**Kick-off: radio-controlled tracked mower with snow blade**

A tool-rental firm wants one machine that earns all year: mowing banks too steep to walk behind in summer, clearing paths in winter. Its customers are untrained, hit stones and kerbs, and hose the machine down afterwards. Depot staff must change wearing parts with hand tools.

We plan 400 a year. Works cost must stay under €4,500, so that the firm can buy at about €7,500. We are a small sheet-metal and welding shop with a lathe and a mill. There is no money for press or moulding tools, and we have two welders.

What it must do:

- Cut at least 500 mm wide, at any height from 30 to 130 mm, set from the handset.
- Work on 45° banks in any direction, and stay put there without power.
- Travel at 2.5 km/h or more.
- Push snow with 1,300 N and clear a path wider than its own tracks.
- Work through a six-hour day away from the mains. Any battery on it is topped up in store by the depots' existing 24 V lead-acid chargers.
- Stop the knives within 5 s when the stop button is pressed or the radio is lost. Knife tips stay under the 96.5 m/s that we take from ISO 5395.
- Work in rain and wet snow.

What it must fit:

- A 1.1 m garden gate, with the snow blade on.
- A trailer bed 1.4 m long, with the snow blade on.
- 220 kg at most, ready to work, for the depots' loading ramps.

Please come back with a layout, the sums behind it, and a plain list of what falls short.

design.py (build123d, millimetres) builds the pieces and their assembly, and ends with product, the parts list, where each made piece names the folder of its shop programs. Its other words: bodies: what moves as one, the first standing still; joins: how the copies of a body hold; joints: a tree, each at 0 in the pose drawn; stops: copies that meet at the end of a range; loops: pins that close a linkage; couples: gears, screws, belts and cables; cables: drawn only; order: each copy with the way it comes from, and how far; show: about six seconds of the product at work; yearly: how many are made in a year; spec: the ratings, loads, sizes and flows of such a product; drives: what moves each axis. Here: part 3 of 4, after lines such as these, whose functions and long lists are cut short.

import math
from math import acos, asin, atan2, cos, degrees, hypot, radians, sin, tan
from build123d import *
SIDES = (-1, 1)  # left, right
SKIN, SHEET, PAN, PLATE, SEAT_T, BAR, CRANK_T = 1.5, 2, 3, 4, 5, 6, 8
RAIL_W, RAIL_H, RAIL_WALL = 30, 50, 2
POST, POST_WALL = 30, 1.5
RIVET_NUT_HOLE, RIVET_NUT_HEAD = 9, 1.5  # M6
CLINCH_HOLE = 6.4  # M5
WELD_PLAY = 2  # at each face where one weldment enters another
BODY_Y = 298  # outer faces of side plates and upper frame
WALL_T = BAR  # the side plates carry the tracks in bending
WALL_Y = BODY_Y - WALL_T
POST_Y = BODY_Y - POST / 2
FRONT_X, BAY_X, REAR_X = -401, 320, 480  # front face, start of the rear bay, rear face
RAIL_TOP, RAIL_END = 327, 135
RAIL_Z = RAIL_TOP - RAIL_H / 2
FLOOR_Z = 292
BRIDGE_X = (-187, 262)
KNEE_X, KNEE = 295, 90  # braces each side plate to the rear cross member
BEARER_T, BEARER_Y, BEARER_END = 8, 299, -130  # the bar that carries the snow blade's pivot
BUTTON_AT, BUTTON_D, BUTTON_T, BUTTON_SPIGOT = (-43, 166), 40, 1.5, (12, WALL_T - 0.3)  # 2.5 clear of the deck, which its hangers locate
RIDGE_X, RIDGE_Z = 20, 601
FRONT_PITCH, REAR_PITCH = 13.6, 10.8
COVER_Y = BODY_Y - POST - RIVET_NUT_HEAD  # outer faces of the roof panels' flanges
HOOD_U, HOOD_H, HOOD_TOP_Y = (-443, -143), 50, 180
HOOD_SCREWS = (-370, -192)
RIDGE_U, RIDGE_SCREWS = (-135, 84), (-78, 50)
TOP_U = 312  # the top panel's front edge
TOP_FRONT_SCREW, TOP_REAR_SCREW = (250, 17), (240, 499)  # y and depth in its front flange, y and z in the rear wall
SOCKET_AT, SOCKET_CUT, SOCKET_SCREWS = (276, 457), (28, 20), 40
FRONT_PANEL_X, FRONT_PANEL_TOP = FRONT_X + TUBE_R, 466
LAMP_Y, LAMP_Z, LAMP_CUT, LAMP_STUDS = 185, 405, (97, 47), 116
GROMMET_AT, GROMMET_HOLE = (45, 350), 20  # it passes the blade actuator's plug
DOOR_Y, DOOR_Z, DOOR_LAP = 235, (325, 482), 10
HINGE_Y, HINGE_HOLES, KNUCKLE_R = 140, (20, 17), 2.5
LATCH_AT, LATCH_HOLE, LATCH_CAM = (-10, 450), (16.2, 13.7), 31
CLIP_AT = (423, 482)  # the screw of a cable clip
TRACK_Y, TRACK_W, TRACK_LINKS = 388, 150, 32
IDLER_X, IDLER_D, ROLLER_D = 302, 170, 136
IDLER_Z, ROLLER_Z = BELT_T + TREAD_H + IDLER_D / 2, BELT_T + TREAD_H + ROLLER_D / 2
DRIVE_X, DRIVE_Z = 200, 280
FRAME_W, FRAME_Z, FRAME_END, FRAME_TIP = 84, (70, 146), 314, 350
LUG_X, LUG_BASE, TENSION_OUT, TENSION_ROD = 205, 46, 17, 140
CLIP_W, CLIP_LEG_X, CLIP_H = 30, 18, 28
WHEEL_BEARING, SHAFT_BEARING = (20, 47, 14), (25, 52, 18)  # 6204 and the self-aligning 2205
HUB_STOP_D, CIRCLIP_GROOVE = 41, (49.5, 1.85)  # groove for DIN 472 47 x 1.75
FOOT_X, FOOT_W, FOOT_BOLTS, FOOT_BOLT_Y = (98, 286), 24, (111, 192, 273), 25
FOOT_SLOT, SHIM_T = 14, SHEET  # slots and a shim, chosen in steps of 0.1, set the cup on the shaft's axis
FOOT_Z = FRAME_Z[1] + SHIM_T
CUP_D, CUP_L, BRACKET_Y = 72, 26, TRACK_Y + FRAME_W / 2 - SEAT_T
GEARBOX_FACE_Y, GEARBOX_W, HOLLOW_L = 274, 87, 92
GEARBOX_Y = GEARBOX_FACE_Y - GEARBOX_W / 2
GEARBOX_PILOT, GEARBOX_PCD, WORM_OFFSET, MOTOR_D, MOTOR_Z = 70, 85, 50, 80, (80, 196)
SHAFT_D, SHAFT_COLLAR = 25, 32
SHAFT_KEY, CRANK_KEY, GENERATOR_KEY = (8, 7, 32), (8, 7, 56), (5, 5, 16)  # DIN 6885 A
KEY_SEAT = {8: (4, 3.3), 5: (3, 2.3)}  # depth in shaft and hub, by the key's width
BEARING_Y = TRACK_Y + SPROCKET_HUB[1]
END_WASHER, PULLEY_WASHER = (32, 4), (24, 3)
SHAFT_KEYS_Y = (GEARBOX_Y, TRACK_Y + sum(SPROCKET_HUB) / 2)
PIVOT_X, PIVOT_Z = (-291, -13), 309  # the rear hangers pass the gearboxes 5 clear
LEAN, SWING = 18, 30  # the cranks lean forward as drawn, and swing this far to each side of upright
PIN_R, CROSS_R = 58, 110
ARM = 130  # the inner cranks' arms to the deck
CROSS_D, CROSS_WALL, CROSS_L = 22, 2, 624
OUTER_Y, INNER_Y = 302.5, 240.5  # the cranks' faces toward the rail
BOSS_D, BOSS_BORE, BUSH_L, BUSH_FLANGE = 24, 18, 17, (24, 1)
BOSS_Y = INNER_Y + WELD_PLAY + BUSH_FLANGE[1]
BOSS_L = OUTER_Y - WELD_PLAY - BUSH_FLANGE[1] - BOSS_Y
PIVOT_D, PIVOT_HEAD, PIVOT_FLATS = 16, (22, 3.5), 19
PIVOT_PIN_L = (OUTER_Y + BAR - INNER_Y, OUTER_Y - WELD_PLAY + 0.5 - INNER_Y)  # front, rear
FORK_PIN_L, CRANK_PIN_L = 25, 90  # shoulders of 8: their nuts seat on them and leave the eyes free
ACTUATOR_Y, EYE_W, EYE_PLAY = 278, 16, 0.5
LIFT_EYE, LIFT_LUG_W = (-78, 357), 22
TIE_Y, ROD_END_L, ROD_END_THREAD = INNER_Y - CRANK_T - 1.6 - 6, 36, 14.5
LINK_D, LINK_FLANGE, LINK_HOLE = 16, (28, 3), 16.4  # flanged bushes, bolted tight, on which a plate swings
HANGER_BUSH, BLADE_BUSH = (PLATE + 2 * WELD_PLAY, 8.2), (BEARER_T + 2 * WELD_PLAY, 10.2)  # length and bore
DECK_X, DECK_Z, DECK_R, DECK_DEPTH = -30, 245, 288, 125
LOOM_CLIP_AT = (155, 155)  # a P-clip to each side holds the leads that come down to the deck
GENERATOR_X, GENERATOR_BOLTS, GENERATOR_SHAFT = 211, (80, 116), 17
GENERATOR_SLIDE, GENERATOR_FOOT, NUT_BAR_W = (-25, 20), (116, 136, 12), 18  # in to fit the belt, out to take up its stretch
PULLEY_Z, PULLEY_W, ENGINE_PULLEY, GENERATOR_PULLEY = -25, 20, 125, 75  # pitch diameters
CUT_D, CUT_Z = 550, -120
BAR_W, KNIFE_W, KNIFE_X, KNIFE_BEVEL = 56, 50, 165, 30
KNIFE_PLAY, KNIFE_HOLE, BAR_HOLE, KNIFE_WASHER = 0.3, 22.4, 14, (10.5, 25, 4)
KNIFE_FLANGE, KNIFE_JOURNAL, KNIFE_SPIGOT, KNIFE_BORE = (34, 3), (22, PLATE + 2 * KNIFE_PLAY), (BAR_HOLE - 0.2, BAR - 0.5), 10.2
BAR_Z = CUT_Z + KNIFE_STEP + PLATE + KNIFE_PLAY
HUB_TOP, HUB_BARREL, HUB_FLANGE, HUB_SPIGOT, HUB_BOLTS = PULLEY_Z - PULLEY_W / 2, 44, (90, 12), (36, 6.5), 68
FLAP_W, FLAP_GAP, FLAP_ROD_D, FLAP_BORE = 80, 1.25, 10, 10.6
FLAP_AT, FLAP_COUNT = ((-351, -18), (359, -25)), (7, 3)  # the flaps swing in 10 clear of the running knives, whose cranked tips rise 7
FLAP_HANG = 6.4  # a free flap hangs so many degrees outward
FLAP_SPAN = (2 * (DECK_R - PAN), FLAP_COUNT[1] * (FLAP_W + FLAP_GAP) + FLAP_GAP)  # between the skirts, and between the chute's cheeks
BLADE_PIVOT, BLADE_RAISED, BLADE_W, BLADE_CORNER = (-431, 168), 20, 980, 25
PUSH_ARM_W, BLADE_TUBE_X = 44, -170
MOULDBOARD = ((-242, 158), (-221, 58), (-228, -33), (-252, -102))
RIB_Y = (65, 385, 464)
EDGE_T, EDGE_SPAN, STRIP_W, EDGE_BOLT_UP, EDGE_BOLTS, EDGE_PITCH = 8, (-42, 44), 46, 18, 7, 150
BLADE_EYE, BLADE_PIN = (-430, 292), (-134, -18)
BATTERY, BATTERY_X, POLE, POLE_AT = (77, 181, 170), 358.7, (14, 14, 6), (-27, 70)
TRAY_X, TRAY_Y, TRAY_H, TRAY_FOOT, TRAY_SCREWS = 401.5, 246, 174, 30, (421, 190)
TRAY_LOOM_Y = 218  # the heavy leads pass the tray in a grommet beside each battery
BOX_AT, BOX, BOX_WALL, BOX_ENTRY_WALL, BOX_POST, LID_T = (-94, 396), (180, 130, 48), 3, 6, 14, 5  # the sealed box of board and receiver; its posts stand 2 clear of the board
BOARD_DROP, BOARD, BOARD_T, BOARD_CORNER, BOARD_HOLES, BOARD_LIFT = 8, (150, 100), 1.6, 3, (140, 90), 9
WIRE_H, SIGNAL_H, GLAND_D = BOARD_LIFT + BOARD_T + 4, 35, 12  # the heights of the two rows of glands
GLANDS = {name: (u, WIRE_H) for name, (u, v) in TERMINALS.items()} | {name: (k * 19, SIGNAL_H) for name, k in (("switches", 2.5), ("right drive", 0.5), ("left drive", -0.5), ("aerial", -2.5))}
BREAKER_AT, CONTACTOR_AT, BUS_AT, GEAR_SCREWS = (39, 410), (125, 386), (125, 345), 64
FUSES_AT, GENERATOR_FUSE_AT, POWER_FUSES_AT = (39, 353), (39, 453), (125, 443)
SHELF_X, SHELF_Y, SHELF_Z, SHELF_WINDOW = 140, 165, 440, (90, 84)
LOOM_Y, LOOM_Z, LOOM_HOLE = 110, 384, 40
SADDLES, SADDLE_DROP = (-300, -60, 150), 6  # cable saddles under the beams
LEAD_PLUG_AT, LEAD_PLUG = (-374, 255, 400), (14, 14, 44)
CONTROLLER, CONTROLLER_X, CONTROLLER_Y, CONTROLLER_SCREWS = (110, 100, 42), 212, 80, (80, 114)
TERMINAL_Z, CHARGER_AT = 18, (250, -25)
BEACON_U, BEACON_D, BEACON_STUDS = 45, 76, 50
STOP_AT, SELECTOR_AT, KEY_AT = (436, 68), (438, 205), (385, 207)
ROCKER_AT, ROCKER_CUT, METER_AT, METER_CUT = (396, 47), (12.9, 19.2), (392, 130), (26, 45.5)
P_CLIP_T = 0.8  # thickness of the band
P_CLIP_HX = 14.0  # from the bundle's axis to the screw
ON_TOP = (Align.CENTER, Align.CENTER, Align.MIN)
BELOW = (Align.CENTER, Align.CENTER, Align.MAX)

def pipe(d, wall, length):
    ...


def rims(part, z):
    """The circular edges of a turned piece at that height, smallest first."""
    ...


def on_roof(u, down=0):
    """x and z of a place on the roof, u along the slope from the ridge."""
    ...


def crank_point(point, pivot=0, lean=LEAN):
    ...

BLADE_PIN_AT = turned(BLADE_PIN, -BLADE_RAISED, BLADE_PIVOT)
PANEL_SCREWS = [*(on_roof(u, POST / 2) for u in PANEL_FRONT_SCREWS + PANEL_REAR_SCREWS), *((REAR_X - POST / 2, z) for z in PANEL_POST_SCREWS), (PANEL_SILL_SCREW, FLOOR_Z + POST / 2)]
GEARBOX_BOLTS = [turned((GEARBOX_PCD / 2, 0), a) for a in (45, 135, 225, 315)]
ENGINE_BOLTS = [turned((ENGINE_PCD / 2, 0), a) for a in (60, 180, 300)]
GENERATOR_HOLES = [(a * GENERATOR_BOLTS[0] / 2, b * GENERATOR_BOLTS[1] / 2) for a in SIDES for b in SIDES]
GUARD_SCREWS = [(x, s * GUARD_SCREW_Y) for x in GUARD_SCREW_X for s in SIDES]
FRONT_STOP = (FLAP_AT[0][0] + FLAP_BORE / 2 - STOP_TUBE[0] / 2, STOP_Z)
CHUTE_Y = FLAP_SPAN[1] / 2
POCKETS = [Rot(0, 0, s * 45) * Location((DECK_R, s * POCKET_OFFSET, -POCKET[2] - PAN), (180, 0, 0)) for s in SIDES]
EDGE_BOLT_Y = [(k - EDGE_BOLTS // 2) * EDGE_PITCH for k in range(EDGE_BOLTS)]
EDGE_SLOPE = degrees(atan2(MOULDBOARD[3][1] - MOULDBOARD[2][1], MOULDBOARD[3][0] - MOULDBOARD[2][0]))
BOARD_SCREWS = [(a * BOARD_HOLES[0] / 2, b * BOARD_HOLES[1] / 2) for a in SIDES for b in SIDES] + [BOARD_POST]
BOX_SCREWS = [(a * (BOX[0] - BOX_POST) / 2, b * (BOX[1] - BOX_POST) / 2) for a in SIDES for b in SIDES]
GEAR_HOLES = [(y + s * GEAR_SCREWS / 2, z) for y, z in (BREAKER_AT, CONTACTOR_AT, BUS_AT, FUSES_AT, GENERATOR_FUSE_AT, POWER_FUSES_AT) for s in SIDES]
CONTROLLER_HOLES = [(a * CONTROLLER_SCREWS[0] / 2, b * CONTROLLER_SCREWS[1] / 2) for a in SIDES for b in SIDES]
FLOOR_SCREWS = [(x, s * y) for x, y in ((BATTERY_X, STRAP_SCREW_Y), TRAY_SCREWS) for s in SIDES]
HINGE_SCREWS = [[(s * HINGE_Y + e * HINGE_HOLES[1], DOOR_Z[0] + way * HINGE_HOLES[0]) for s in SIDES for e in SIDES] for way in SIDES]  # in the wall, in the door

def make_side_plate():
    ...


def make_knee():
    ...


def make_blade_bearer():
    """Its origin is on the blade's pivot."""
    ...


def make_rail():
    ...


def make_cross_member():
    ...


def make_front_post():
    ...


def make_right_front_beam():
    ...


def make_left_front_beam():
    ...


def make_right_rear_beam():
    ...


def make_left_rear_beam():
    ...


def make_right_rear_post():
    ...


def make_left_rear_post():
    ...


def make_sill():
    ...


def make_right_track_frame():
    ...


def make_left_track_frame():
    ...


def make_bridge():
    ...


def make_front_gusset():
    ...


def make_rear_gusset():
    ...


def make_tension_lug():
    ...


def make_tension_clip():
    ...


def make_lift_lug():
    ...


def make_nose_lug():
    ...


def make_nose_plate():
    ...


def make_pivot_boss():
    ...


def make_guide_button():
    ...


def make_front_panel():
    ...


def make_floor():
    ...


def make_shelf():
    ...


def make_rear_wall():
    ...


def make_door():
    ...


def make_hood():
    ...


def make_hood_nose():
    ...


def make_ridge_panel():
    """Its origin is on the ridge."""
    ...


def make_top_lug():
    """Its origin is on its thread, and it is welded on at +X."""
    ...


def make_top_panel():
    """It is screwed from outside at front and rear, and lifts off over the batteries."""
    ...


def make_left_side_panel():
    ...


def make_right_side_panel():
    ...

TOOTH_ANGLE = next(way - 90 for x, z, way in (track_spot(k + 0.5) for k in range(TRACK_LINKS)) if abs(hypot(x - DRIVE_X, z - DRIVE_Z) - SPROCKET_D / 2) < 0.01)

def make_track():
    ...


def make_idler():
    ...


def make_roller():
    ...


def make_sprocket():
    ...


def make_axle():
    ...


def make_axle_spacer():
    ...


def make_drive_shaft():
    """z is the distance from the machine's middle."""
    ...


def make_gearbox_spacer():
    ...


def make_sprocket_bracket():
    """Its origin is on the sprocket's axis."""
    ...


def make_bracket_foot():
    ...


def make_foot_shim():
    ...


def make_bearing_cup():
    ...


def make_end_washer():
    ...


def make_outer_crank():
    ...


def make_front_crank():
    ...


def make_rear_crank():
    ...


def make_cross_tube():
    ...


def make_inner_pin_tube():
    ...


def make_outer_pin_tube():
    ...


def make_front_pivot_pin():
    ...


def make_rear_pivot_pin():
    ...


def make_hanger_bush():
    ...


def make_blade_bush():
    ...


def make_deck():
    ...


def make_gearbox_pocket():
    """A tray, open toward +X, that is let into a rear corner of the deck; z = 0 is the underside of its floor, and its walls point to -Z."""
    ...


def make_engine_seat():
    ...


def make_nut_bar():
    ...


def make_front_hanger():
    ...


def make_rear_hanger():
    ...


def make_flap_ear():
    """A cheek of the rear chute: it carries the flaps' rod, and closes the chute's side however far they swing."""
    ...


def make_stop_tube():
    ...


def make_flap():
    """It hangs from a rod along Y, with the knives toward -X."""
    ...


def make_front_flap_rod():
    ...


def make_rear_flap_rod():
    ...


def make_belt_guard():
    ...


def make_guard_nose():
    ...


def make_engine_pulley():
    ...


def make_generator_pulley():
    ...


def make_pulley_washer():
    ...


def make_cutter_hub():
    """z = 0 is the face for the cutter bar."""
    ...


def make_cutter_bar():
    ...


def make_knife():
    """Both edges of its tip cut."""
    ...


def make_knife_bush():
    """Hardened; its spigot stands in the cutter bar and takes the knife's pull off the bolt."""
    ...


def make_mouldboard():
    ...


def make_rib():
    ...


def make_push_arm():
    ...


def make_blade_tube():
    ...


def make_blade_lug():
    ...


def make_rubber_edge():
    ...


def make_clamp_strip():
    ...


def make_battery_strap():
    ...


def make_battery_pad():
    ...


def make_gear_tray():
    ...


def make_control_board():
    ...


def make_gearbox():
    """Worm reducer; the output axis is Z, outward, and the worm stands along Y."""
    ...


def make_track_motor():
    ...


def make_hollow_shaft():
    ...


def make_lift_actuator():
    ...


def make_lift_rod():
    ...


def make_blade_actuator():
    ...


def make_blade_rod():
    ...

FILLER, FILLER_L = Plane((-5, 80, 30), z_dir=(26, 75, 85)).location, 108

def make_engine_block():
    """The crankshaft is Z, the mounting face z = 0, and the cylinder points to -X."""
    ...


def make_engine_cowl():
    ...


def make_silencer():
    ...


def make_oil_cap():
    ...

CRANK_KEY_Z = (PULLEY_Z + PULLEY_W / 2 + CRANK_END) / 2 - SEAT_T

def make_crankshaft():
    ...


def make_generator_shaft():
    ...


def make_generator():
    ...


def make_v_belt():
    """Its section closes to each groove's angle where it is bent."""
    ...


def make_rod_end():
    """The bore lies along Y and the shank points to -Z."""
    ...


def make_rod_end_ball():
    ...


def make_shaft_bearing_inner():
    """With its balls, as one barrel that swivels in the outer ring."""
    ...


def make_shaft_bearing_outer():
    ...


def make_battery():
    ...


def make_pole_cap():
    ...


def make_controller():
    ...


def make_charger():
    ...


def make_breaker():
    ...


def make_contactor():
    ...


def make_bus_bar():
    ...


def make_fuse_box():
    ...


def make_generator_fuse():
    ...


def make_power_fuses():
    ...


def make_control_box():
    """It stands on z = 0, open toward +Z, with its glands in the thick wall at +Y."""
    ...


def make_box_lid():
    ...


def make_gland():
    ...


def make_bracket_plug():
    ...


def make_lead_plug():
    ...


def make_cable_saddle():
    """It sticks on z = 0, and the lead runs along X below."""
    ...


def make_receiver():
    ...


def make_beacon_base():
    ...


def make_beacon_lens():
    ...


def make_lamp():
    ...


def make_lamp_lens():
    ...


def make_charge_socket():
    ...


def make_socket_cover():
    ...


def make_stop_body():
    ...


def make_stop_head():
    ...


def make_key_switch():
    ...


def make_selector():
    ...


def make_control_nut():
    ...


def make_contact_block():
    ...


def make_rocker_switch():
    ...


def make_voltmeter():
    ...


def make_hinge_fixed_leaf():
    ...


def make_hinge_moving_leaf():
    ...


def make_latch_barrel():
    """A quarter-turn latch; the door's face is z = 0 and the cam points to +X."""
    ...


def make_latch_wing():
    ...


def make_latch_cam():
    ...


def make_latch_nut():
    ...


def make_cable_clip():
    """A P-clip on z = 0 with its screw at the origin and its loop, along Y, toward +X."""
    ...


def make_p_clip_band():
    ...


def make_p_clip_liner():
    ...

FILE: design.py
# ---------------------------------------------------------------- standard parts

HEXAGON = {3: (5.5, 2, 2.4, 4), 4: (7, 2.8, 3.2, 5), 5: (8, 3.5, 4.7, 6.2), 6: (10, 4, 5.2, 7), 8: (13, 5.3, 6.8, 9.2), 10: (16, 6.4, 8.4, 11.4)}  # across flats, head, nut, lock nut


def ring(bore, outside, height):
    return pipe(outside, (outside - bore) / 2, height)


def hexagon(d, height):
    flats = HEXAGON[d][0]
    with BuildPart() as part:
        with BuildSketch():
            RegularPolygon(flats / 2, 6, major_radius=False)
        extrude(amount=height)
        Cone(0.48 * flats + 1.7 * height, 0.48 * flats, height, align=ON_TOP, mode=Mode.INTERSECT)
    return part.part


def hex_bolt(d, length, flanged=False):
    with BuildPart() as bolt:
        add(hexagon(d, d if flanged else HEXAGON[d][1]))
        if flanged:
            Cone(1.125 * d, 0.8 * d, 0.3 * d, align=ON_TOP)
        Cylinder(d / 2, length, align=BELOW)
    return bolt.part


def round_screw(d, length, head, height, crown):
    """A screw with a round head and a socket; crown rounds the head's edge."""
    with BuildPart() as screw:
        Cylinder(head / 2, height, align=ON_TOP)
        fillet(rims(screw, height), crown)
        with BuildSketch(Plane.XY.offset(height)):
            RegularPolygon(head / 5, 6, major_radius=False)
        extrude(amount=-0.6 * height, mode=Mode.SUBTRACT)
        Cylinder(d / 2, length, align=BELOW)
    return screw.part


def nut(d, locking=True):
    flats, _, height, tall = HEXAGON[d]
    with BuildPart() as part:
        add(hexagon(d, height))
        if locking:
            Cylinder(0.45 * flats, tall, align=ON_TOP)
        Hole(d / 2)
    return part.part


def make_flange_nut():
    with BuildPart() as part:
        add(hexagon(8, 8))
        Cone(9, 6.4, 2.4, align=ON_TOP)
        Hole(8 / 2)
    return part.part


def shoulder_screw(length):
    with BuildPart() as screw:
        add(round_screw(8, length, 13, 5.5, 0.6))
        Cylinder(6 / 2, length + 11, align=BELOW)
    return screw.part


def make_weld_nut():
    with BuildPart() as part:
        with BuildSketch():
            Rectangle(14, 14)
            Circle(8 / 2, mode=Mode.SUBTRACT)
        extrude(amount=6.5)
    return part.part


def make_rivet_nut():
    with BuildPart() as part:
        Cylinder(13 / 2, RIVET_NUT_HEAD, align=ON_TOP)
        Cylinder(RIVET_NUT_HOLE / 2, 14, align=BELOW)
        Hole(6 / 2)
        Cylinder(7.2 / 2, 2 * 7.5, mode=Mode.SUBTRACT)  # the neck that folds
    return part.part


def make_clinch_nut():
    with BuildPart() as part:
        Cylinder(8.7 / 2, 2, align=ON_TOP)
        Cylinder(CLINCH_HOLE / 2, 0.9, align=BELOW)
        Hole(5 / 2)
    return part.part


def make_flanged_bush():
    with BuildPart() as bush:
        Cylinder(BUSH_FLANGE[0] / 2, BUSH_FLANGE[1], align=ON_TOP)
        Cylinder(BOSS_BORE / 2, BUSH_L - BUSH_FLANGE[1], align=BELOW)
        Hole(PIVOT_D / 2)
    return bush.part


def make_circlip():
    outer = CIRCLIP_GROOVE[0] / 2
    with BuildPart() as clip:
        with BuildSketch():
            Circle(outer)
            with Locations((0, -0.9)):
                Circle(outer - 3.5, mode=Mode.SUBTRACT)
            Rectangle(7.3, 2 * outer, align=(Align.CENTER, Align.MAX), mode=Mode.SUBTRACT)
        extrude(amount=1.75)
    return clip.part


def grommet(hole, bore, panel):
    with BuildPart() as part:
        Cylinder(hole / 2, panel, align=BELOW)
        with Locations((0, 0, 1), (0, 0, -panel - 1)):
            Cylinder(hole / 2 + 4, 2)
        Hole(bore / 2)
    return part.part


def parallel_key(size):
    with BuildPart() as key:
        with BuildSketch():
            SlotOverall(size[2], size[0])
        extrude(amount=size[1])
    return key.part


def threaded_rod(length):
    with BuildPart() as rod:
        Cylinder(8 / 2, length, align=BELOW)
    return rod.part


# ---------------------------------------------------------------- places; the left copies come first


def upright(x, y, z, lean=0):
    """A plate whose sketch lies in the x-z plane."""
    return Location((x, y, z), (90, 0, lean))


def facing(point, way, x_dir=None):
    return Plane(point, x_dir=x_dir, z_dir=way).location


def outward(x, y, z):
    """Left and right, with Z pointing away from the machine's middle."""
    return [facing((x, s * y, z), (0, s, 0), (1, 0, 0)) for s in SIDES]


def inward(x, y, z):
    return [facing((x, s * y, z), (0, -s, 0), (1, 0, 0)) for s in SIDES]


def up(z, x=0, y=0):
    return Pos(x, y, z)


def down(z, x=0, y=0):
    return Location((x, y, z), (180, 0, 0))


def on(places, *steps):
    """Each of the steps, taken from each of the places."""
    return [place * step for place in places for step in steps]


def by_side(pairs):
    return [place for side in zip(*pairs) for place in side]


def key_place(d, key, z):
    return facing((d / 2 - KEY_SEAT[key[0]][0], 0, z), (1, 0, 0), (0, 0, 1))


def strut(eye, pin, y):
    """An actuator's case at its eye and its rod at the pin."""
    way = Vector(pin[0] - eye[0], 0, pin[1] - eye[1]).normalized()
    return [facing((x, y, z), (way.Z, 0, -way.X), way) for x, z in (eye, pin)]


FRONT_SLOPE, REAR_SLOPE = (Location((RIDGE_X, 0, RIDGE_Z), (0, pitch, 0)) for pitch in (-FRONT_PITCH, REAR_PITCH))
CRANK_PINS = [crank_point((0, PIN_R), k) for k in (0, 1)]
CRANK_EYES = [crank_point((ARM, 0), k) for k in (0, 1)]
TIE_L = PIVOT_X[1] - PIVOT_X[0] - 2 * (ROD_END_L - ROD_END_THREAD)
FORK_Y = (EYE_W + PLATE) / 2 + EYE_PLAY
PANEL_Y = BODY_Y + RIVET_NUT_HEAD
BRIDGE_Y = (BODY_Y + TRACK_Y - FRAME_W / 2 + 1) / 2
PUSH_ARM_Y = BEARER_Y - BEARER_T / 2 - WELD_PLAY - BAR / 2
ROOF_SCREWS = [on_roof(u, POST / 2) for u in HOOD_SCREWS + RIDGE_SCREWS]
TOP_FRONTS = [REAR_SLOPE * facing((TOP_U, s * TOP_FRONT_SCREW[0], -TOP_FRONT_SCREW[1]), (-1, 0, 0), (0, s, 0)) for s in SIDES]
TOP_REARS = [facing((REAR_X, s * TOP_REAR_SCREW[0], TOP_REAR_SCREW[1]), (1, 0, 0)) for s in SIDES]
WHEELS = (-IDLER_X, IDLER_Z), (0, ROLLER_Z), (IDLER_X, IDLER_Z)
CHEEKS = [(s * TRACK_Y + c * FRAME_W / 2, e, c) for s in SIDES for e in SIDES for c in (-s, s)]  # y of a cheek's face, end of the track, way out of the cheek

HUBS = by_side(outward(x, TRACK_Y, z) for x, z in WHEELS)
IDLERS, ROLLERS = [hub for k, hub in enumerate(HUBS) if k % 3 != 1], HUBS[1::3]
CLIPS = [facing((e * IDLER_X, y, IDLER_Z), (0, c, 0), (-e, 0, 0)) for y, e, c in CHEEKS]
SHAFTS = [facing((DRIVE_X, 0, DRIVE_Z), (0, s, 0), (cos(radians(TOOTH_ANGLE)), 0, sin(radians(TOOTH_ANGLE)))) for s in SIDES]
SHAFT_ENDS = on(SHAFTS, down(GEARBOX_Y - HOLLOW_L / 2), up(BEARING_Y + SHAFT_BEARING[2]))
BOSSES = by_side(outward(x, BOSS_Y, PIVOT_Z) for x in PIVOT_X)
ROD_ENDS = [facing((x, s * TIE_Y, z), (e, 0, 0), (0, 0, -e)) for s in SIDES for (x, z), e in zip(CRANK_PINS, SIDES)]
LIFT_STRUTS = [strut(LIFT_EYE, CRANK_PINS[0], s * ACTUATOR_Y) for s in SIDES]
BLADE_STRUT = strut(BLADE_EYE, BLADE_PIN_AT, 0)
FORKS = [*outward(LIFT_EYE[0], ACTUATOR_Y, LIFT_EYE[1]), *(upright(x, 0, z) for x, z in (BLADE_EYE, BLADE_PIN_AT))]
FRONT_PINS = outward(CRANK_PINS[0][0], OUTER_Y + BAR, CRANK_PINS[0][1])
FEET = [Pos(x, s * (TRACK_Y + FOOT_BOLT_Y), FRAME_Z[1]) for s in SIDES for x in FOOT_BOLTS[::2]]
MIDDLE_FEET = [Pos(FOOT_BOLTS[1], s * (TRACK_Y + FOOT_BOLT_Y), FRAME_Z[1]) for s in SIDES]  # under the cup, so its bolt is driven from below
HANGER_BUSHES = by_side(outward(x, INNER_Y + HANGER_BUSH[0], z) for x, z in CRANK_EYES)
BLADE_BUSHES = outward(BLADE_PIVOT[0], BEARER_Y + BLADE_BUSH[0] / 2, BLADE_PIVOT[1])

DECK = Pos(DECK_X, 0, DECK_Z)
ENGINE, GENERATOR = DECK * up(SEAT_T), DECK * up(SEAT_T, GENERATOR_X)

HUB_END = DECK * down(BAR_Z + BAR - HUB_SPIGOT[1])
KNIFE_BUSHES = [DECK * down(BAR_Z - KNIFE_JOURNAL[1], 0, s * KNIFE_X) for s in SIDES]
FLAP_RODS = [DECK * upright(x, 0, z) for x, z in FLAP_AT]
FLAPS = [DECK * Location((x, (k - (n - 1) / 2) * (FLAP_W + FLAP_GAP), z), turn) for (x, z), n, turn in zip(FLAP_AT, FLAP_COUNT, ((0, 0, 180), (0, -FLAP_HANG, 0))) for k in range(n)]
FLAP_SCREWS = [rod * end for rod, span in zip(FLAP_RODS, FLAP_SPAN) for end in (up(span / 2 + PAN), down(-span / 2 - PAN))]
LOOM_CLIPS = [DECK * Location((LOOM_CLIP_AT[0], s * LOOM_CLIP_AT[1], 0), (0, 0, -s * 90)) for s in SIDES]

BLADE = Location((BLADE_PIVOT[0], 0, BLADE_PIVOT[1]), (0, BLADE_RAISED, 0))
EDGE = BLADE * Location((MOULDBOARD[3][0], 0, MOULDBOARD[3][1]), (0, -EDGE_SLOPE, 0))
EDGE_HOLES = [EDGE * Pos(-EDGE_BOLT_UP, y) for y in EDGE_BOLT_Y]

TRAY = Plane.YZ.offset(TRAY_X + SHEET).location
CONTROL_BOX = TRAY * Pos(BOX_AT)
BOX_CORNERS = [CONTROL_BOX * Pos(corner) for corner in BOX_SCREWS]
BOARD_PLACE = CONTROL_BOX * up(BOARD_LIFT, 0, -BOARD_DROP)
ENTRIES = {name: CONTROL_BOX * facing((u, BOX[1] / 2, height), (0, 1, 0), (0, 0, 1)) for name, (u, height) in GLANDS.items()}
RECEIVER = CONTROL_BOX * facing((-10, BOX_WALL - BOX[1] / 2, SIGNAL_H - 1), (0, 1, 0), (-1, 0, 0))
BATTERIES = [Pos(BATTERY_X, s * (BATTERY[1] + 0.2) / 2, FLOOR_Z) for s in SIDES]
POLES = on(BATTERIES, *(up(BATTERY[2], POLE_AT[0], s * POLE_AT[1]) for s in SIDES))
CONTROLLERS = [Pos(CONTROLLER_X, s * CONTROLLER_Y, SHELF_Z) for s in SIDES]
LAMPS = [facing((FRONT_PANEL_X, s * LAMP_Y, LAMP_Z), (-1, 0, 0), (0, 1, 0)) for s in SIDES]
BEACON = REAR_SLOPE * Pos(BEACON_U, 0)
CONTROLS = [REAR_SLOPE * Pos(place) for place in (STOP_AT, KEY_AT, SELECTOR_AT)]
SOCKET = upright(SOCKET_AT[0], -PANEL_Y - SKIN, SOCKET_AT[1])
CABLE_CLIP = facing((CLIP_AT[0], -PANEL_Y, CLIP_AT[1]), (0, 1, 0), (0, 0, -1))
DOOR = facing((REAR_X + 2 * SHEET, 0, 0), (1, 0, 0), (0, 0, 1))  # on the door's face, with X up
HINGES = [DOOR * Pos(DOOR_Z[0], -s * HINGE_Y) for s in SIDES]
HINGE_FEET = [DOOR * up(-step, z, -y) for step, holes in zip((SHEET, 0), HINGE_SCREWS) for y, z in holes]
LATCH = DOOR * Pos(LATCH_AT[1], -LATCH_AT[0])


if __name__ == "__main__":
    side_plate = make_side_plate()
    knee = make_knee()
    blade_bearer = make_blade_bearer()
    rail = make_rail()
    cross_member = make_cross_member()
    front_post = make_front_post()
    left_front_beam = make_left_front_beam()
    right_front_beam = make_right_front_beam()
    left_rear_beam = make_left_rear_beam()
    right_rear_beam = make_right_rear_beam()
    left_rear_post = make_left_rear_post()
    right_rear_post = make_right_rear_post()
    sill = make_sill()
    left_track_frame = make_left_track_frame()
    right_track_frame = make_right_track_frame()
    bridge = make_bridge()
    front_gusset = make_front_gusset()
    rear_gusset = make_rear_gusset()
    weld_nut = make_weld_nut()
    tension_lug = make_tension_lug()
    lift_lug = make_lift_lug()
    nose_lug = make_nose_lug()
    nose_plate = make_nose_plate()
    pivot_boss = make_pivot_boss()
    front_panel = make_front_panel()
    floor = make_floor()
    shelf = make_shelf()
    clinch_nut = make_clinch_nut()
    rear_wall = make_rear_wall()
    rivet_nut = make_rivet_nut()
    pivot_bush = make_flanged_bush()
    guide_button = make_guide_button()
    m8_washer = ring(8.4, 16, 1.6)
    button_bolt = hex_bolt(8, 8)
    hood = make_hood()
    hood_nose = make_hood_nose()
    ridge_panel = make_ridge_panel()
    top_panel = make_top_panel()
    top_lug = make_top_lug()
    left_side_panel = make_left_side_panel()
    right_side_panel = make_right_side_panel()
    panel_screw = round_screw(6, 20, 10.5, 3.3, 2.8)
    door = make_door()
    hinge_fixed_leaf = make_hinge_fixed_leaf()
    hinge_moving_leaf = make_hinge_moving_leaf()
    m5_screw = round_screw(5, 10, 9.5, 2.75, 2.4)
    m5_lock_nut = nut(5)
    latch_barrel = make_latch_barrel()
    latch_wing = make_latch_wing()
    latch_cam = make_latch_cam()
    latch_nut = make_latch_nut()
    cable_clip = make_cable_clip()
    clip_screw = round_screw(4, 12, 7.6, 2.2, 1.9)
    m4_lock_nut = nut(4)
    track = make_track()
    idler = make_idler()
    roller = make_roller()
    wheel_bearing_inner = ring(WHEEL_BEARING[0], 28.6, WHEEL_BEARING[2])
    wheel_bearing_outer = ring(28.7, *WHEEL_BEARING[1:])
    circlip = make_circlip()
    axle = make_axle()
    axle_spacer = make_axle_spacer()
    tension_clip = make_tension_clip()
    tension_rod = threaded_rod(TENSION_ROD)
    m8_nut = nut(8, locking=False)
    axle_bolt = round_screw(10, 25, 16, 10, 1)
    large_washer = ring(10.5, 30, 2.5)
    gearbox = make_gearbox()
    track_motor = make_track_motor()
    hollow_shaft = make_hollow_shaft()
    gearbox_spacer = make_gearbox_spacer()
    gearbox_bolt = hex_bolt(8, 35, flanged=True)
    drive_shaft = make_drive_shaft()
    shaft_key = parallel_key(SHAFT_KEY)
    end_washer = make_end_washer()
    shaft_bolt = round_screw(10, 20, 17.5, 5.5, 4.6)
    sprocket = make_sprocket()
    shaft_bearing_inner = make_shaft_bearing_inner()
    shaft_bearing_outer = make_shaft_bearing_outer()
    bearing_cup = make_bearing_cup()
    sprocket_bracket = make_sprocket_bracket()
    bracket_foot = make_bracket_foot()
    foot_shim = make_foot_shim()
    bracket_plug = make_bracket_plug()
    flange_nut = make_flange_nut()
    seat_bolt = hex_bolt(8, 20, flanged=True)
    outer_crank = make_outer_crank()
    front_crank = make_front_crank()
    rear_crank = make_rear_crank()
    cross_tube = make_cross_tube()
    inner_pin_tube = make_inner_pin_tube()
    outer_pin_tube = make_outer_pin_tube()
    front_pivot_pin = make_front_pivot_pin()
    rear_pivot_pin = make_rear_pivot_pin()
    m10x20 = hex_bolt(10, 20)
    front_crank_bolt = shoulder_screw(CRANK_PIN_L)
    m6_washer = ring(6.4, 12, 1.6)
    m6_lock_nut = nut(6)
    rear_crank_bolt = hex_bolt(8, 35)
    m8_lock_nut = nut(8)
    rod_end = make_rod_end()
    rod_end_ball = make_rod_end_ball()
    tie_rod = threaded_rod(TIE_L)
    lift_actuator = make_lift_actuator()
    lift_rod = make_lift_rod()
    fork_screw = shoulder_screw(FORK_PIN_L)
    hanger_bush = make_hanger_bush()
    m8x20 = hex_bolt(8, 20)
    deck = make_deck()
    engine_seat = make_engine_seat()
    front_hanger = make_front_hanger()
    rear_hanger = make_rear_hanger()
    flap_ear = make_flap_ear()
    stop_tube = make_stop_tube()
    gearbox_pocket = make_gearbox_pocket()
    loom_clip = make_p_clip_band()
    loom_liner = make_p_clip_liner()
    loom_screw = round_screw(5, 12, 9.5, 2.75, 2.4)
    front_flap_rod = make_front_flap_rod()
    rear_flap_rod = make_rear_flap_rod()
    flap = make_flap()
    flap_screw = round_screw(6, 16, 10.5, 3.3, 2.8)
    engine_block = make_engine_block()
    engine_cowl = make_engine_cowl()
    silencer = make_silencer()
    oil_cap = make_oil_cap()
    crankshaft = make_crankshaft()
    generator = make_generator()
    generator_shaft = make_generator_shaft()
    generator_bolt = hex_bolt(8, 30, flanged=True)
    nut_bar = make_nut_bar()
    crank_key = parallel_key(CRANK_KEY)
    generator_key = parallel_key(GENERATOR_KEY)
    engine_pulley = make_engine_pulley()
    generator_pulley = make_generator_pulley()
    pulley_washer = make_pulley_washer()
    m6x16 = hex_bolt(6, 16)
    v_belt = make_v_belt()
    belt_guard = make_belt_guard()
    guard_nose = make_guard_nose()
    guard_bolt = hex_bolt(5, 10)
    cutter_hub = make_cutter_hub()
    cutter_bar = make_cutter_bar()
    m10x16 = hex_bolt(10, 16)
    hub_bolt = hex_bolt(10, 50)
    knife = make_knife()
    knife_bush = make_knife_bush()
    knife_washer = ring(*KNIFE_WASHER)
    m10x30 = hex_bolt(10, 30)
    m10_lock_nut = nut(10)
    blade_bush = make_blade_bush()
    m10x35 = hex_bolt(10, 35)
    mouldboard = make_mouldboard()
    rib = make_rib()
    push_arm = make_push_arm()
    blade_tube = make_blade_tube()
    blade_lug = make_blade_lug()
    rubber_edge = make_rubber_edge()
    clamp_strip = make_clamp_strip()
    edge_bolt = hex_bolt(8, 25)
    blade_actuator = make_blade_actuator()
    blade_rod = make_blade_rod()
    battery = make_battery()
    pole_cap = make_pole_cap()
    battery_pad = make_battery_pad()
    battery_strap = make_battery_strap()
    gear_tray = make_gear_tray()
    control_box = make_control_box()
    box_lid = make_box_lid()
    box_screw = round_screw(4, 8, 7.6, 2.2, 1.9)
    cable_gland = make_gland()
    control_board = make_control_board()
    board_screw = round_screw(3, 6, 5.6, 2.4, 1.4)
    breaker = make_breaker()
    contactor = make_contactor()
    bus_bar = make_bus_bar()
    fuse_box = make_fuse_box()
    generator_fuse = make_generator_fuse()
    power_fuses = make_power_fuses()
    receiver = make_receiver()
    gear_screw = round_screw(5, 8, 9.5, 2.75, 2.4)
    controller = make_controller()
    charger = make_charger()
    beacon_base = make_beacon_base()
    beacon_lens = make_beacon_lens()
    lamp = make_lamp()
    lamp_lens = make_lamp_lens()
    small_grommet = grommet(GROMMET_HOLE, 6, SHEET)
    loom_grommet = grommet(LOOM_HOLE, 32, PAN)
    tray_grommet = grommet(LOOM_HOLE, 32, SHEET)
    cable_saddle = make_cable_saddle()
    lead_plug = make_lead_plug()
    charge_socket = make_charge_socket()
    socket_cover = make_socket_cover()
    socket_screw = round_screw(3, 10, 5.6, 2.4, 1.4)
    m3_lock_nut = nut(3)
    stop_body = make_stop_body()
    stop_head = make_stop_head()
    key_switch = make_key_switch()
    selector = make_selector()
    control_nut = make_control_nut()
    contact_block = make_contact_block()
    rocker_switch = make_rocker_switch()
    voltmeter = make_voltmeter()

    assembly = Compound(children=[
        *[upright(0, s * (BODY_Y - WALL_T / 2), 0) * side_plate for s in SIDES],  # Side plate
        *[upright(BLADE_PIVOT[0], s * BEARER_Y, BLADE_PIVOT[1]) * blade_bearer for s in SIDES],  # Blade bearer
        *[Pos(0, s * (WALL_Y - RAIL_W / 2), RAIL_Z) * rail for s in SIDES],  # Rail
        *[Location((x, 0, RAIL_Z), (0, 0, 90)) * cross_member for x in (FRONT_X + RAIL_W / 2, BAY_X - RAIL_W / 2)],  # Cross member
        *[facing((KNEE_X, s * WALL_Y, RAIL_TOP - RAIL_H), (-s, 0, 0), (0, -s, 0)) * knee for s in SIDES],  # Knee
        *[Location((FRONT_X + POST / 2, s * POST_Y, RAIL_TOP), (0, -90, 0)) * front_post for s in SIDES],  # Front post
        FRONT_SLOPE * Pos(0, -POST_Y, -POST / 2) * left_front_beam,  # Left front beam-1
        FRONT_SLOPE * Pos(0, POST_Y, -POST / 2) * right_front_beam,  # Right front beam-1
        REAR_SLOPE * Pos(0, -POST_Y, -POST / 2) * left_rear_beam,  # Left rear beam-1
        REAR_SLOPE * Pos(0, POST_Y, -POST / 2) * right_rear_beam,  # Right rear beam-1
        Location((REAR_X - POST / 2, -POST_Y, FLOOR_Z), (0, -90, 0)) * left_rear_post,  # Left rear post-1
        Location((REAR_X - POST / 2, POST_Y, FLOOR_Z), (0, -90, 0)) * right_rear_post,  # Right rear post-1
        *[Location((0, s * POST_Y, FLOOR_Z + POST / 2), (90 - s * 90, 0, 0)) * sill for s in SIDES],  # Sill
        Pos(0, -TRACK_Y, 0) * left_track_frame,  # Left track frame-1
        Pos(0, TRACK_Y, 0) * right_track_frame,  # Right track frame-1
        *[Pos(BRIDGE_X[0], s * BRIDGE_Y, FRAME_Z[1]) * bridge for s in SIDES],  # Bridge
        *[place * front_gusset for place in [facing((BRIDGE_X[0] + PLATE / 2, s * BODY_Y, FRAME_Z[1]), (s, 0, 0), (0, s, 0)) for s in SIDES]],  # Front gusset
        *[facing((BRIDGE_X[1] - PLATE / 2, s * BODY_Y, FRAME_Z[1]), (s, 0, 0), (0, s, 0)) * rear_gusset for s in SIDES],  # Rear gusset
        *[place * weld_nut for place in on(FEET, down(-PLATE))],  # Weld nut
        *[facing((e * LUG_X, y, IDLER_Z), (c, 0, 0), (0, c, 0)) * tension_lug for y, e, c in CHEEKS],  # Tension lug
        *[upright(LIFT_EYE[0], s * ACTUATOR_Y + c * FORK_Y, LIFT_EYE[1]) * lift_lug for s in SIDES for c in SIDES],  # Lift lug
        *[upright(BLADE_EYE[0], s * FORK_Y, BLADE_EYE[1], 90) * nose_lug for s in SIDES],  # Nose lug
        facing((FRONT_X, 0, RAIL_Z), (-1, 0, 0), (0, 1, 0)) * nose_plate,  # Nose plate-1
        *[place * pivot_boss for place in BOSSES],  # Pivot boss
        Plane.YZ.offset(FRONT_PANEL_X).location * front_panel,  # Front panel-1
        Pos(0, 0, FLOOR_Z) * floor,  # Floor-1
        Pos(0, 0, 0) * shelf,  # Shelf-1
        *[place * clinch_nut for place in on(CONTROLLERS, *(down(-PAN, x, y) for x, y in CONTROLLER_HOLES))],  # Shelf nut
        Plane.YZ.offset(REAR_X).location * rear_wall,  # Rear wall-1
        *[place * rivet_nut for place in by_side([*(outward(x, BODY_Y, z) for x, z in PANEL_SCREWS), *(inward(x, BODY_Y - POST, z) for x, z in ROOF_SCREWS)])],  # Rivet nut
        *[place * pivot_bush for place in on(BOSSES, down(0), up(BOSS_L))],  # Pivot bush
        *[place * guide_button for place in inward(BUTTON_AT[0], WALL_Y, BUTTON_AT[1])],  # Guide button
        *[place * m8_washer for place in outward(BUTTON_AT[0], BODY_Y, BUTTON_AT[1])],  # Button washer
        *[place * button_bolt for place in outward(BUTTON_AT[0], BODY_Y + 1.6, BUTTON_AT[1])],  # Button bolt
        FRONT_SLOPE * hood,  # Hood-1
        FRONT_SLOPE * Plane.YZ.offset(HOOD_U[0]).location * hood_nose,  # Hood nose-1
        Pos(RIDGE_X, 0, RIDGE_Z) * ridge_panel,  # Ridge panel-1
        REAR_SLOPE * top_panel,  # Top panel-1
        *[place * top_lug for place in on(TOP_FRONTS, up(-SKIN - PLATE / 2))],  # Top lug
        *[place * rivet_nut for place in on(TOP_REARS, up(-RIVET_NUT_HEAD))],  # Top nut
        *[place * panel_screw for place in TOP_FRONTS + on(TOP_REARS, up(SHEET))],  # Top screw
        upright(0, -PANEL_Y - SKIN / 2, 0) * left_side_panel,  # Left side panel-1
        upright(0, PANEL_Y + SKIN / 2, 0) * right_side_panel,  # Right side panel-1
        *[place * panel_screw for place in by_side([*(outward(x, PANEL_Y + SKIN, z) for x, z in PANEL_SCREWS), *(inward(x, COVER_Y - SKIN, z) for x, z in ROOF_SCREWS)])],  # Panel screw
        Plane.YZ.offset(REAR_X + SHEET).location * door,  # Door-1
        *[place * hinge_fixed_leaf for place in HINGES],  # Hinge fixed leaf
        *[place * hinge_moving_leaf for place in HINGES],  # Hinge moving leaf
        *[place * m5_screw for place in on(HINGE_FEET, up(1.2))],  # Hinge screw
        *[place * m5_lock_nut for place in on(HINGE_FEET, down(-SHEET))],  # Hinge nut
        LATCH * latch_barrel,  # Latch barrel-1
        LATCH * latch_wing,  # Latch wing-1
        LATCH * latch_cam,  # Latch cam-1
        LATCH * down(-SHEET) * latch_nut,  # Latch nut-1
        CABLE_CLIP * cable_clip,  # Cable clip-1
        CABLE_CLIP * down(-SKIN) * clip_screw,  # Clip screw-1
        CABLE_CLIP * up(2.4) * m4_lock_nut,  # Clip nut-1
        *[Pos(0, s * TRACK_Y, 0) * track for s in SIDES],  # Track
        *[place * idler for place in IDLERS],  # Idler
        *[place * roller for place in ROLLERS],  # Roller
        *[place * wheel_bearing_inner for place in on(HUBS, up(-WHEEL_BEARING[2]), up(0))],  # Wheel bearing inner
        *[place * wheel_bearing_outer for place in on(HUBS, up(-WHEEL_BEARING[2]), up(0))],  # Wheel bearing outer
        *[place * circlip for place in on(HUBS, up(WHEEL_BEARING[2]))],  # Circlip
        *[place * axle for place in HUBS],  # Axle
        *[place * axle_spacer for place in on(HUBS, up(WHEEL_BEARING[2]))],  # Axle spacer
        *[place * tension_clip for place in CLIPS],  # Tension clip
        *[place * tension_rod for place in on(CLIPS, facing((CLIP_LEG_X, 0, TENSION_OUT), (-1, 0, 0)))],  # Tension rod
        *[place * m8_nut for place in on(CLIPS, *(facing((IDLER_X - LUG_X + e * BAR / 2, 0, TENSION_OUT), (e, 0, 0), (0, 1, 0)) for e in SIDES))],  # Tension nut
        *[place * axle_bolt for place in on(CLIPS, up(PAN))],  # Idler bolt
        *[place * large_washer for place in on(ROLLERS, down(-FRAME_W / 2), up(FRAME_W / 2))],  # Roller washer
        *[place * axle_bolt for place in on(ROLLERS, down(-FRAME_W / 2 - 2.5), up(FRAME_W / 2 + 2.5))],  # Roller bolt
        *[upright(DRIVE_X, s * GEARBOX_Y, DRIVE_Z) * gearbox for s in SIDES],  # Gearbox
        *[Pos(DRIVE_X + WORM_OFFSET, s * GEARBOX_Y, DRIVE_Z + MOTOR_Z[0]) * track_motor for s in SIDES],  # Track motor
        *[place * hollow_shaft for place in on(SHAFTS, up(GEARBOX_Y))],  # Hollow shaft
        *[place * gearbox_spacer for place in outward(DRIVE_X, GEARBOX_FACE_Y, DRIVE_Z)],  # Gearbox spacer
        *[place * gearbox_bolt for place in by_side(outward(DRIVE_X + x, BODY_Y, DRIVE_Z + z) for x, z in GEARBOX_BOLTS)],  # Gearbox bolt
        *[place * drive_shaft for place in SHAFTS],  # Drive shaft
        *[place * shaft_key for place in on(SHAFTS, *(key_place(SHAFT_D, SHAFT_KEY, y) for y in SHAFT_KEYS_Y))],  # Shaft key
        *[place * end_washer for place in SHAFT_ENDS + [HUB_END]],  # End washer
        *[place * shaft_bolt for place in on(SHAFT_ENDS, up(END_WASHER[1]))],  # Shaft bolt
        *[place * sprocket for place in on(SHAFTS, up(TRACK_Y))],  # Sprocket
        *[place * shaft_bearing_inner for place in on(SHAFTS, up(BEARING_Y))],  # Shaft bearing inner
        *[place * shaft_bearing_outer for place in on(SHAFTS, up(BEARING_Y))],  # Shaft bearing outer
        *[place * bearing_cup for place in inward(DRIVE_X, BRACKET_Y, DRIVE_Z)],  # Bearing cup
        *[upright(DRIVE_X, s * (BRACKET_Y + SEAT_T / 2), DRIVE_Z) * sprocket_bracket for s in SIDES],  # Sprocket bracket
        *[Pos(0, s * (TRACK_Y + FOOT_BOLT_Y), FOOT_Z) * bracket_foot for s in SIDES],  # Bracket foot
        *[Pos(0, s * (TRACK_Y + FOOT_BOLT_Y), FRAME_Z[1]) * foot_shim for s in SIDES],  # Foot shim
        *[place * bracket_plug for place in outward(DRIVE_X, BRACKET_Y + SEAT_T, DRIVE_Z)],  # Bracket plug
        *[place * seat_bolt for place in on(FEET, up(SHIM_T + SEAT_T)) + on(MIDDLE_FEET, down(-PLATE))],  # Foot bolt
        *[place * flange_nut for place in on(MIDDLE_FEET, up(SHIM_T + SEAT_T))],  # Foot nut
        *[upright(PIVOT_X[0], s * (OUTER_Y + BAR / 2), PIVOT_Z, LEAN) * outer_crank for s in SIDES],  # Outer crank
        *[upright(PIVOT_X[0], s * (INNER_Y - CRANK_T / 2), PIVOT_Z, LEAN) * front_crank for s in SIDES],  # Front crank
        *[upright(PIVOT_X[1], s * (INNER_Y - CRANK_T / 2), PIVOT_Z, LEAN) * rear_crank for s in SIDES],  # Rear crank
        upright(PIVOT_X[0], CROSS_L / 2, PIVOT_Z, LEAN) * Pos(0, CROSS_R) * cross_tube,  # Cross tube-1
        *[place * inner_pin_tube for place in outward(CRANK_PINS[0][0], INNER_Y, CRANK_PINS[0][1])],  # Inner pin tube
        *[place * outer_pin_tube for place in inward(CRANK_PINS[0][0], OUTER_Y, CRANK_PINS[0][1])],  # Outer pin tube
        *[place * front_pivot_pin for place in outward(PIVOT_X[0], INNER_Y + PIVOT_PIN_L[0], PIVOT_Z)],  # Front pivot pin
        *[place * rear_pivot_pin for place in outward(PIVOT_X[1], INNER_Y + PIVOT_PIN_L[1], PIVOT_Z)],  # Rear pivot pin
        *[place * m10x20 for place in by_side(inward(x, INNER_Y - CRANK_T, PIVOT_Z) for x in PIVOT_X)],  # Pivot bolt
        *[place * front_crank_bolt for place in FRONT_PINS],  # Front crank bolt
        *[place * m6_washer for place in on(FRONT_PINS, down(-CRANK_PIN_L))],  # Pin washer
        *[place * m6_lock_nut for place in on(FRONT_PINS, down(-CRANK_PIN_L - 1.6))],  # Pin nut
        *[place * rear_crank_bolt for place in outward(CRANK_PINS[1][0], INNER_Y, CRANK_PINS[1][1])],  # Rear crank bolt
        *[place * m8_washer for place in by_side(inward(x, INNER_Y - CRANK_T, z) for x, z in CRANK_PINS)],  # Crank washer
        *[place * m8_lock_nut for place in inward(CRANK_PINS[1][0], TIE_Y - 6, CRANK_PINS[1][1])],  # Crank nut
        *[place * rod_end for place in ROD_ENDS],  # Rod end
        *[place * rod_end_ball for place in ROD_ENDS],  # Rod end ball
        *[place * tie_rod for place in on(ROD_ENDS[::2], up(ROD_END_THREAD - ROD_END_L))],  # Tie rod
        *[place * m8_nut for place in on(ROD_ENDS, down(-ROD_END_L))],  # Jam nut
        *[case * lift_actuator for case, rod in LIFT_STRUTS],  # Lift actuator
        *[rod * lift_rod for case, rod in LIFT_STRUTS],  # Lift rod
        *[place * fork_screw for place in on(FORKS, up(FORK_Y + PLATE / 2))],  # Fork screw
        *[place * m6_washer for place in on(FORKS, down(-FORK_Y - PLATE / 2))],  # Fork washer
        *[place * m6_lock_nut for place in on(FORKS, down(-FORK_Y - PLATE / 2 - 1.6))],  # Fork nut
        *[place * hanger_bush for place in HANGER_BUSHES],  # Hanger bush
        *[place * m8x20 for place in on(HANGER_BUSHES, up(LINK_FLANGE[1]))],  # Hanger bolt
        DECK * deck,  # Deck-1
        DECK * engine_seat,  # Engine seat-1
        *[DECK * upright(0, s * (INNER_Y + HANGER_BUSH[0] / 2), 0) * front_hanger for s in SIDES],  # Front hanger
        *[DECK * upright(0, s * (INNER_Y + HANGER_BUSH[0] / 2), 0) * rear_hanger for s in SIDES],  # Rear hanger
        *[DECK * upright(0, s * (CHUTE_Y + PAN / 2), 0) * flap_ear for s in SIDES],  # Flap ear
        DECK * upright(FRONT_STOP[0], FLAP_SPAN[0] / 2, FRONT_STOP[1]) * stop_tube,  # Stop tube-1
        *[DECK * place * gearbox_pocket for place in POCKETS],  # Gearbox pocket
        *[place * loom_clip for place in LOOM_CLIPS],  # Loom clip
        *[place * loom_liner for place in LOOM_CLIPS],  # Loom liner
        *[place * loom_screw for place in on(LOOM_CLIPS, Pos(P_CLIP_HX, 0, 2 * P_CLIP_T + 0.2))],  # Loom screw
        *[place * m5_lock_nut for place in on(LOOM_CLIPS, Pos(P_CLIP_HX, 0) * down(-PAN))],  # Loom nut
        FLAP_RODS[0] * front_flap_rod,  # Front flap rod-1
        FLAP_RODS[1] * rear_flap_rod,  # Rear flap rod-1
        *[place * flap for place in FLAPS],  # Flap
        *[place * flap_screw for place in FLAP_SCREWS],  # Flap screw

        ENGINE * engine_block,  # Engine block-1
        ENGINE * engine_cowl,  # Engine cowl-1
        ENGINE * silencer,  # Silencer-1
        ENGINE * FILLER * up(FILLER_L) * oil_cap,  # Oil cap-1
        ENGINE * crankshaft,  # Crankshaft-1
        GENERATOR * generator,  # Generator-1
        GENERATOR * generator_shaft,  # Generator shaft-1
        *[DECK * down(-PAN, x, y) * seat_bolt for x, y in ENGINE_BOLTS],  # Seat bolt
        *[GENERATOR * up(GENERATOR_FOOT[2], x, y) * generator_bolt for x, y in GENERATOR_HOLES],  # Generator bolt
        *[DECK * down(-PAN, GENERATOR_X, s * GENERATOR_BOLTS[1] / 2) * nut_bar for s in SIDES],  # Nut bar
        ENGINE * key_place(SHAFT_D, CRANK_KEY, CRANK_KEY_Z) * crank_key,  # Crank key-1
        GENERATOR * key_place(GENERATOR_SHAFT, GENERATOR_KEY, PULLEY_Z - SEAT_T) * generator_key,  # Generator key-1
        DECK * up(PULLEY_Z) * engine_pulley,  # Engine pulley-1
        DECK * up(PULLEY_Z, GENERATOR_X) * generator_pulley,  # Generator pulley-1
        DECK * down(HUB_TOP, GENERATOR_X) * pulley_washer,  # Pulley washer-1
        DECK * down(HUB_TOP - PULLEY_WASHER[1], GENERATOR_X) * m6x16,  # Pulley bolt-1
        DECK * up(PULLEY_Z) * v_belt,  # V-belt-1
        DECK * belt_guard,  # Belt guard-1
        DECK * guard_nose,  # Guard nose-1
        *[DECK * down(-PAN - SKIN, x, y) * guard_bolt for x, y in GUARD_SCREWS],  # Guard bolt
        DECK * up(BAR_Z + BAR) * cutter_hub,  # Cutter hub-1
        DECK * up(BAR_Z) * cutter_bar,  # Cutter bar-1
        *[DECK * down(BAR_Z, 0, s * HUB_BOLTS / 2) * m10x16 for s in SIDES],  # Bar bolt
        HUB_END * up(END_WASHER[1]) * hub_bolt,  # Hub bolt-1
        *[DECK * Location((0, s * KNIFE_X, CUT_Z), (0, 0, s * 90)) * knife for s in SIDES],  # Knife
        *[place * knife_bush for place in KNIFE_BUSHES],  # Knife bush
        *[place * m10x30 for place in on(KNIFE_BUSHES, up(KNIFE_FLANGE[1]))],  # Knife bolt
        *[place * knife_washer for place in on(KNIFE_BUSHES, down(-KNIFE_JOURNAL[1] - BAR))],  # Knife washer
        *[place * m10_lock_nut for place in on(KNIFE_BUSHES, down(-KNIFE_JOURNAL[1] - BAR - KNIFE_WASHER[2]))],  # Knife nut
        *[place * blade_bush for place in BLADE_BUSHES],  # Blade bush
        *[place * m10x35 for place in on(BLADE_BUSHES, up(LINK_FLANGE[1]))],  # Blade bolt
        *[place * m10_lock_nut for place in on(BLADE_BUSHES, down(-BLADE_BUSH[0] - BAR))],  # Blade nut
        BLADE * mouldboard,  # Mouldboard-1
        *[BLADE * upright(0, s * y, 0) * rib for s in SIDES for y in RIB_Y],  # Rib
        *[BLADE * upright(0, s * PUSH_ARM_Y, 0) * push_arm for s in SIDES],  # Push arm
        BLADE * Location((BLADE_TUBE_X, 0, 0), (0, 0, 90)) * blade_tube,  # Blade tube-1
        *[BLADE * upright(0, s * FORK_Y, 0) * blade_lug for s in SIDES],  # Blade lug
        EDGE * up(-PAN / 2 - EDGE_T) * rubber_edge,  # Rubber edge-1
        EDGE * up(-1.5 * PAN - EDGE_T) * clamp_strip,  # Clamp strip-1
        *[place * edge_bolt for place in on(EDGE_HOLES, down(-1.5 * PAN - EDGE_T))],  # Edge bolt
        *[place * m8_lock_nut for place in on(EDGE_HOLES, up(PAN / 2))],  # Edge nut
        BLADE_STRUT[0] * blade_actuator,  # Blade actuator-1
        BLADE_STRUT[1] * blade_rod,  # Blade rod-1
        *[place * battery for place in BATTERIES],  # Battery
        *[place * pole_cap for place in POLES],  # Pole cap
        *[place * battery_pad for place in (Pos(BATTERY_X, 0, FLOOR_Z + BATTERY[2]), facing((BATTERY_X + BATTERY[0] / 2, 0, FLOOR_Z + 22), (1, 0, 0), (0, 0, 1)))],  # Battery pad
        Pos(BATTERY_X, 0, FLOOR_Z) * battery_strap,  # Battery strap-1
        Pos(0, 0, 0) * gear_tray,  # Gear tray-1
        *[up(FLOOR_Z + SHEET, x, y) * m6x16 for x, y in FLOOR_SCREWS],  # Floor bolt
        *[down(FLOOR_Z - SHEET, x, y) * m6_lock_nut for x, y in FLOOR_SCREWS],  # Floor nut
        *[TRAY * down(-SHEET, y, z) * clinch_nut for y, z in GEAR_HOLES],  # Clinch nut
        CONTROL_BOX * control_box,  # Control box-1
        CONTROL_BOX * up(BOX[2]) * box_lid,  # Box lid-1
        *[place * box_screw for place in on(BOX_CORNERS, down(-SHEET))],  # Box screw
        *[place * clip_screw for place in on(BOX_CORNERS, up(BOX[2] + LID_T))],  # Lid screw
        *[place * cable_gland for place in ENTRIES.values()],  # Gland
        BOARD_PLACE * control_board,  # Control board-1
        *[BOARD_PLACE * up(BOARD_T, x, y) * board_screw for x, y in BOARD_SCREWS],  # Board screw
        TRAY * Pos(BREAKER_AT) * breaker,  # Breaker-1
        TRAY * Pos(CONTACTOR_AT) * contactor,  # Contactor-1
        TRAY * Pos(BUS_AT) * bus_bar,  # Bus bar-1
        TRAY * Pos(FUSES_AT) * fuse_box,  # Fuse box-1
        TRAY * Pos(GENERATOR_FUSE_AT) * generator_fuse,  # Generator fuse-1
        TRAY * Pos(POWER_FUSES_AT) * power_fuses,  # Power fuses-1
        *[TRAY * Pos(s * TRAY_LOOM_Y, LOOM_Z) * tray_grommet for s in SIDES],  # Tray grommet
        RECEIVER * receiver,  # Receiver-1
        *[TRAY * up(4, y, z) * gear_screw for y, z in GEAR_HOLES],  # Gear screw
        *[place * controller for place in CONTROLLERS],  # Motor controller
        *[place * gear_screw for place in on(CONTROLLERS, *(up(3, x, y) for x, y in CONTROLLER_HOLES))],  # Controller screw
        Pos(*CHARGER_AT, SHELF_Z + CONTROLLER[2]) * charger,  # Charger-1
        BEACON * beacon_base,  # Beacon base-1
        BEACON * beacon_lens,  # Beacon lens-1
        *[place * lamp for place in LAMPS],  # Lamp
        *[place * lamp_lens for place in LAMPS],  # Lamp lens
        *[place * m5_lock_nut for place in on(LAMPS, *(down(-SHEET, s * LAMP_STUDS / 2) for s in SIDES)) + [BEACON * down(-SKIN, 0, s * BEACON_STUDS / 2) for s in SIDES]],  # Lamp nut
        facing((FRONT_PANEL_X, *GROMMET_AT), (-1, 0, 0)) * small_grommet,  # Grommet-1
        *[facing((BAY_X - RAIL_W, s * LOOM_Y, LOOM_Z), (1, 0, 0)) * loom_grommet for s in SIDES],  # Loom grommet
        *[(FRONT_SLOPE if u < 0 else REAR_SLOPE) * Pos(u, s * POST_Y, -POST) * cable_saddle for s in SIDES for u in SADDLES],  # Cable saddle
        *[Pos(LEAD_PLUG_AT[0], s * LEAD_PLUG_AT[1], LEAD_PLUG_AT[2]) * lead_plug for s in SIDES],  # Lead plug
        SOCKET * charge_socket,  # Charge socket-1
        SOCKET * socket_cover,  # Socket cover-1
        *[SOCKET * up(3, s * SOCKET_SCREWS / 2) * socket_screw for s in SIDES],  # Socket screw
        *[SOCKET * down(-SKIN, s * SOCKET_SCREWS / 2) * m3_lock_nut for s in SIDES],  # Socket nut
        CONTROLS[0] * stop_body,  # Stop body-1
        CONTROLS[0] * stop_head,  # Stop head-1
        CONTROLS[1] * key_switch,  # Key switch-1
        CONTROLS[2] * selector,  # Selector-1
        *[place * control_nut for place in on(CONTROLS, down(-SKIN))],  # Control nut
        CONTROLS[0] * contact_block,  # Stop contacts-1
        CONTROLS[1] * contact_block,  # Key contacts-1
        CONTROLS[2] * contact_block,  # Selector contacts-1
        REAR_SLOPE * Location(ROCKER_AT, 90) * rocker_switch,  # Rocker switch-1
        REAR_SLOPE * Pos(METER_AT) * voltmeter,  # Voltmeter-1
    ])


# ---------------------------------------------------------------- product

GREEN, YELLOW, BLACK, ZINC = "#2f9a4a paint", "#e8b80c paint", "black paint", "zinc steel"
STEEL, THIN_STEEL, FREE_STEEL = "mild steel S235", "steel DC01", "free-cutting steel 11SMnPb30"
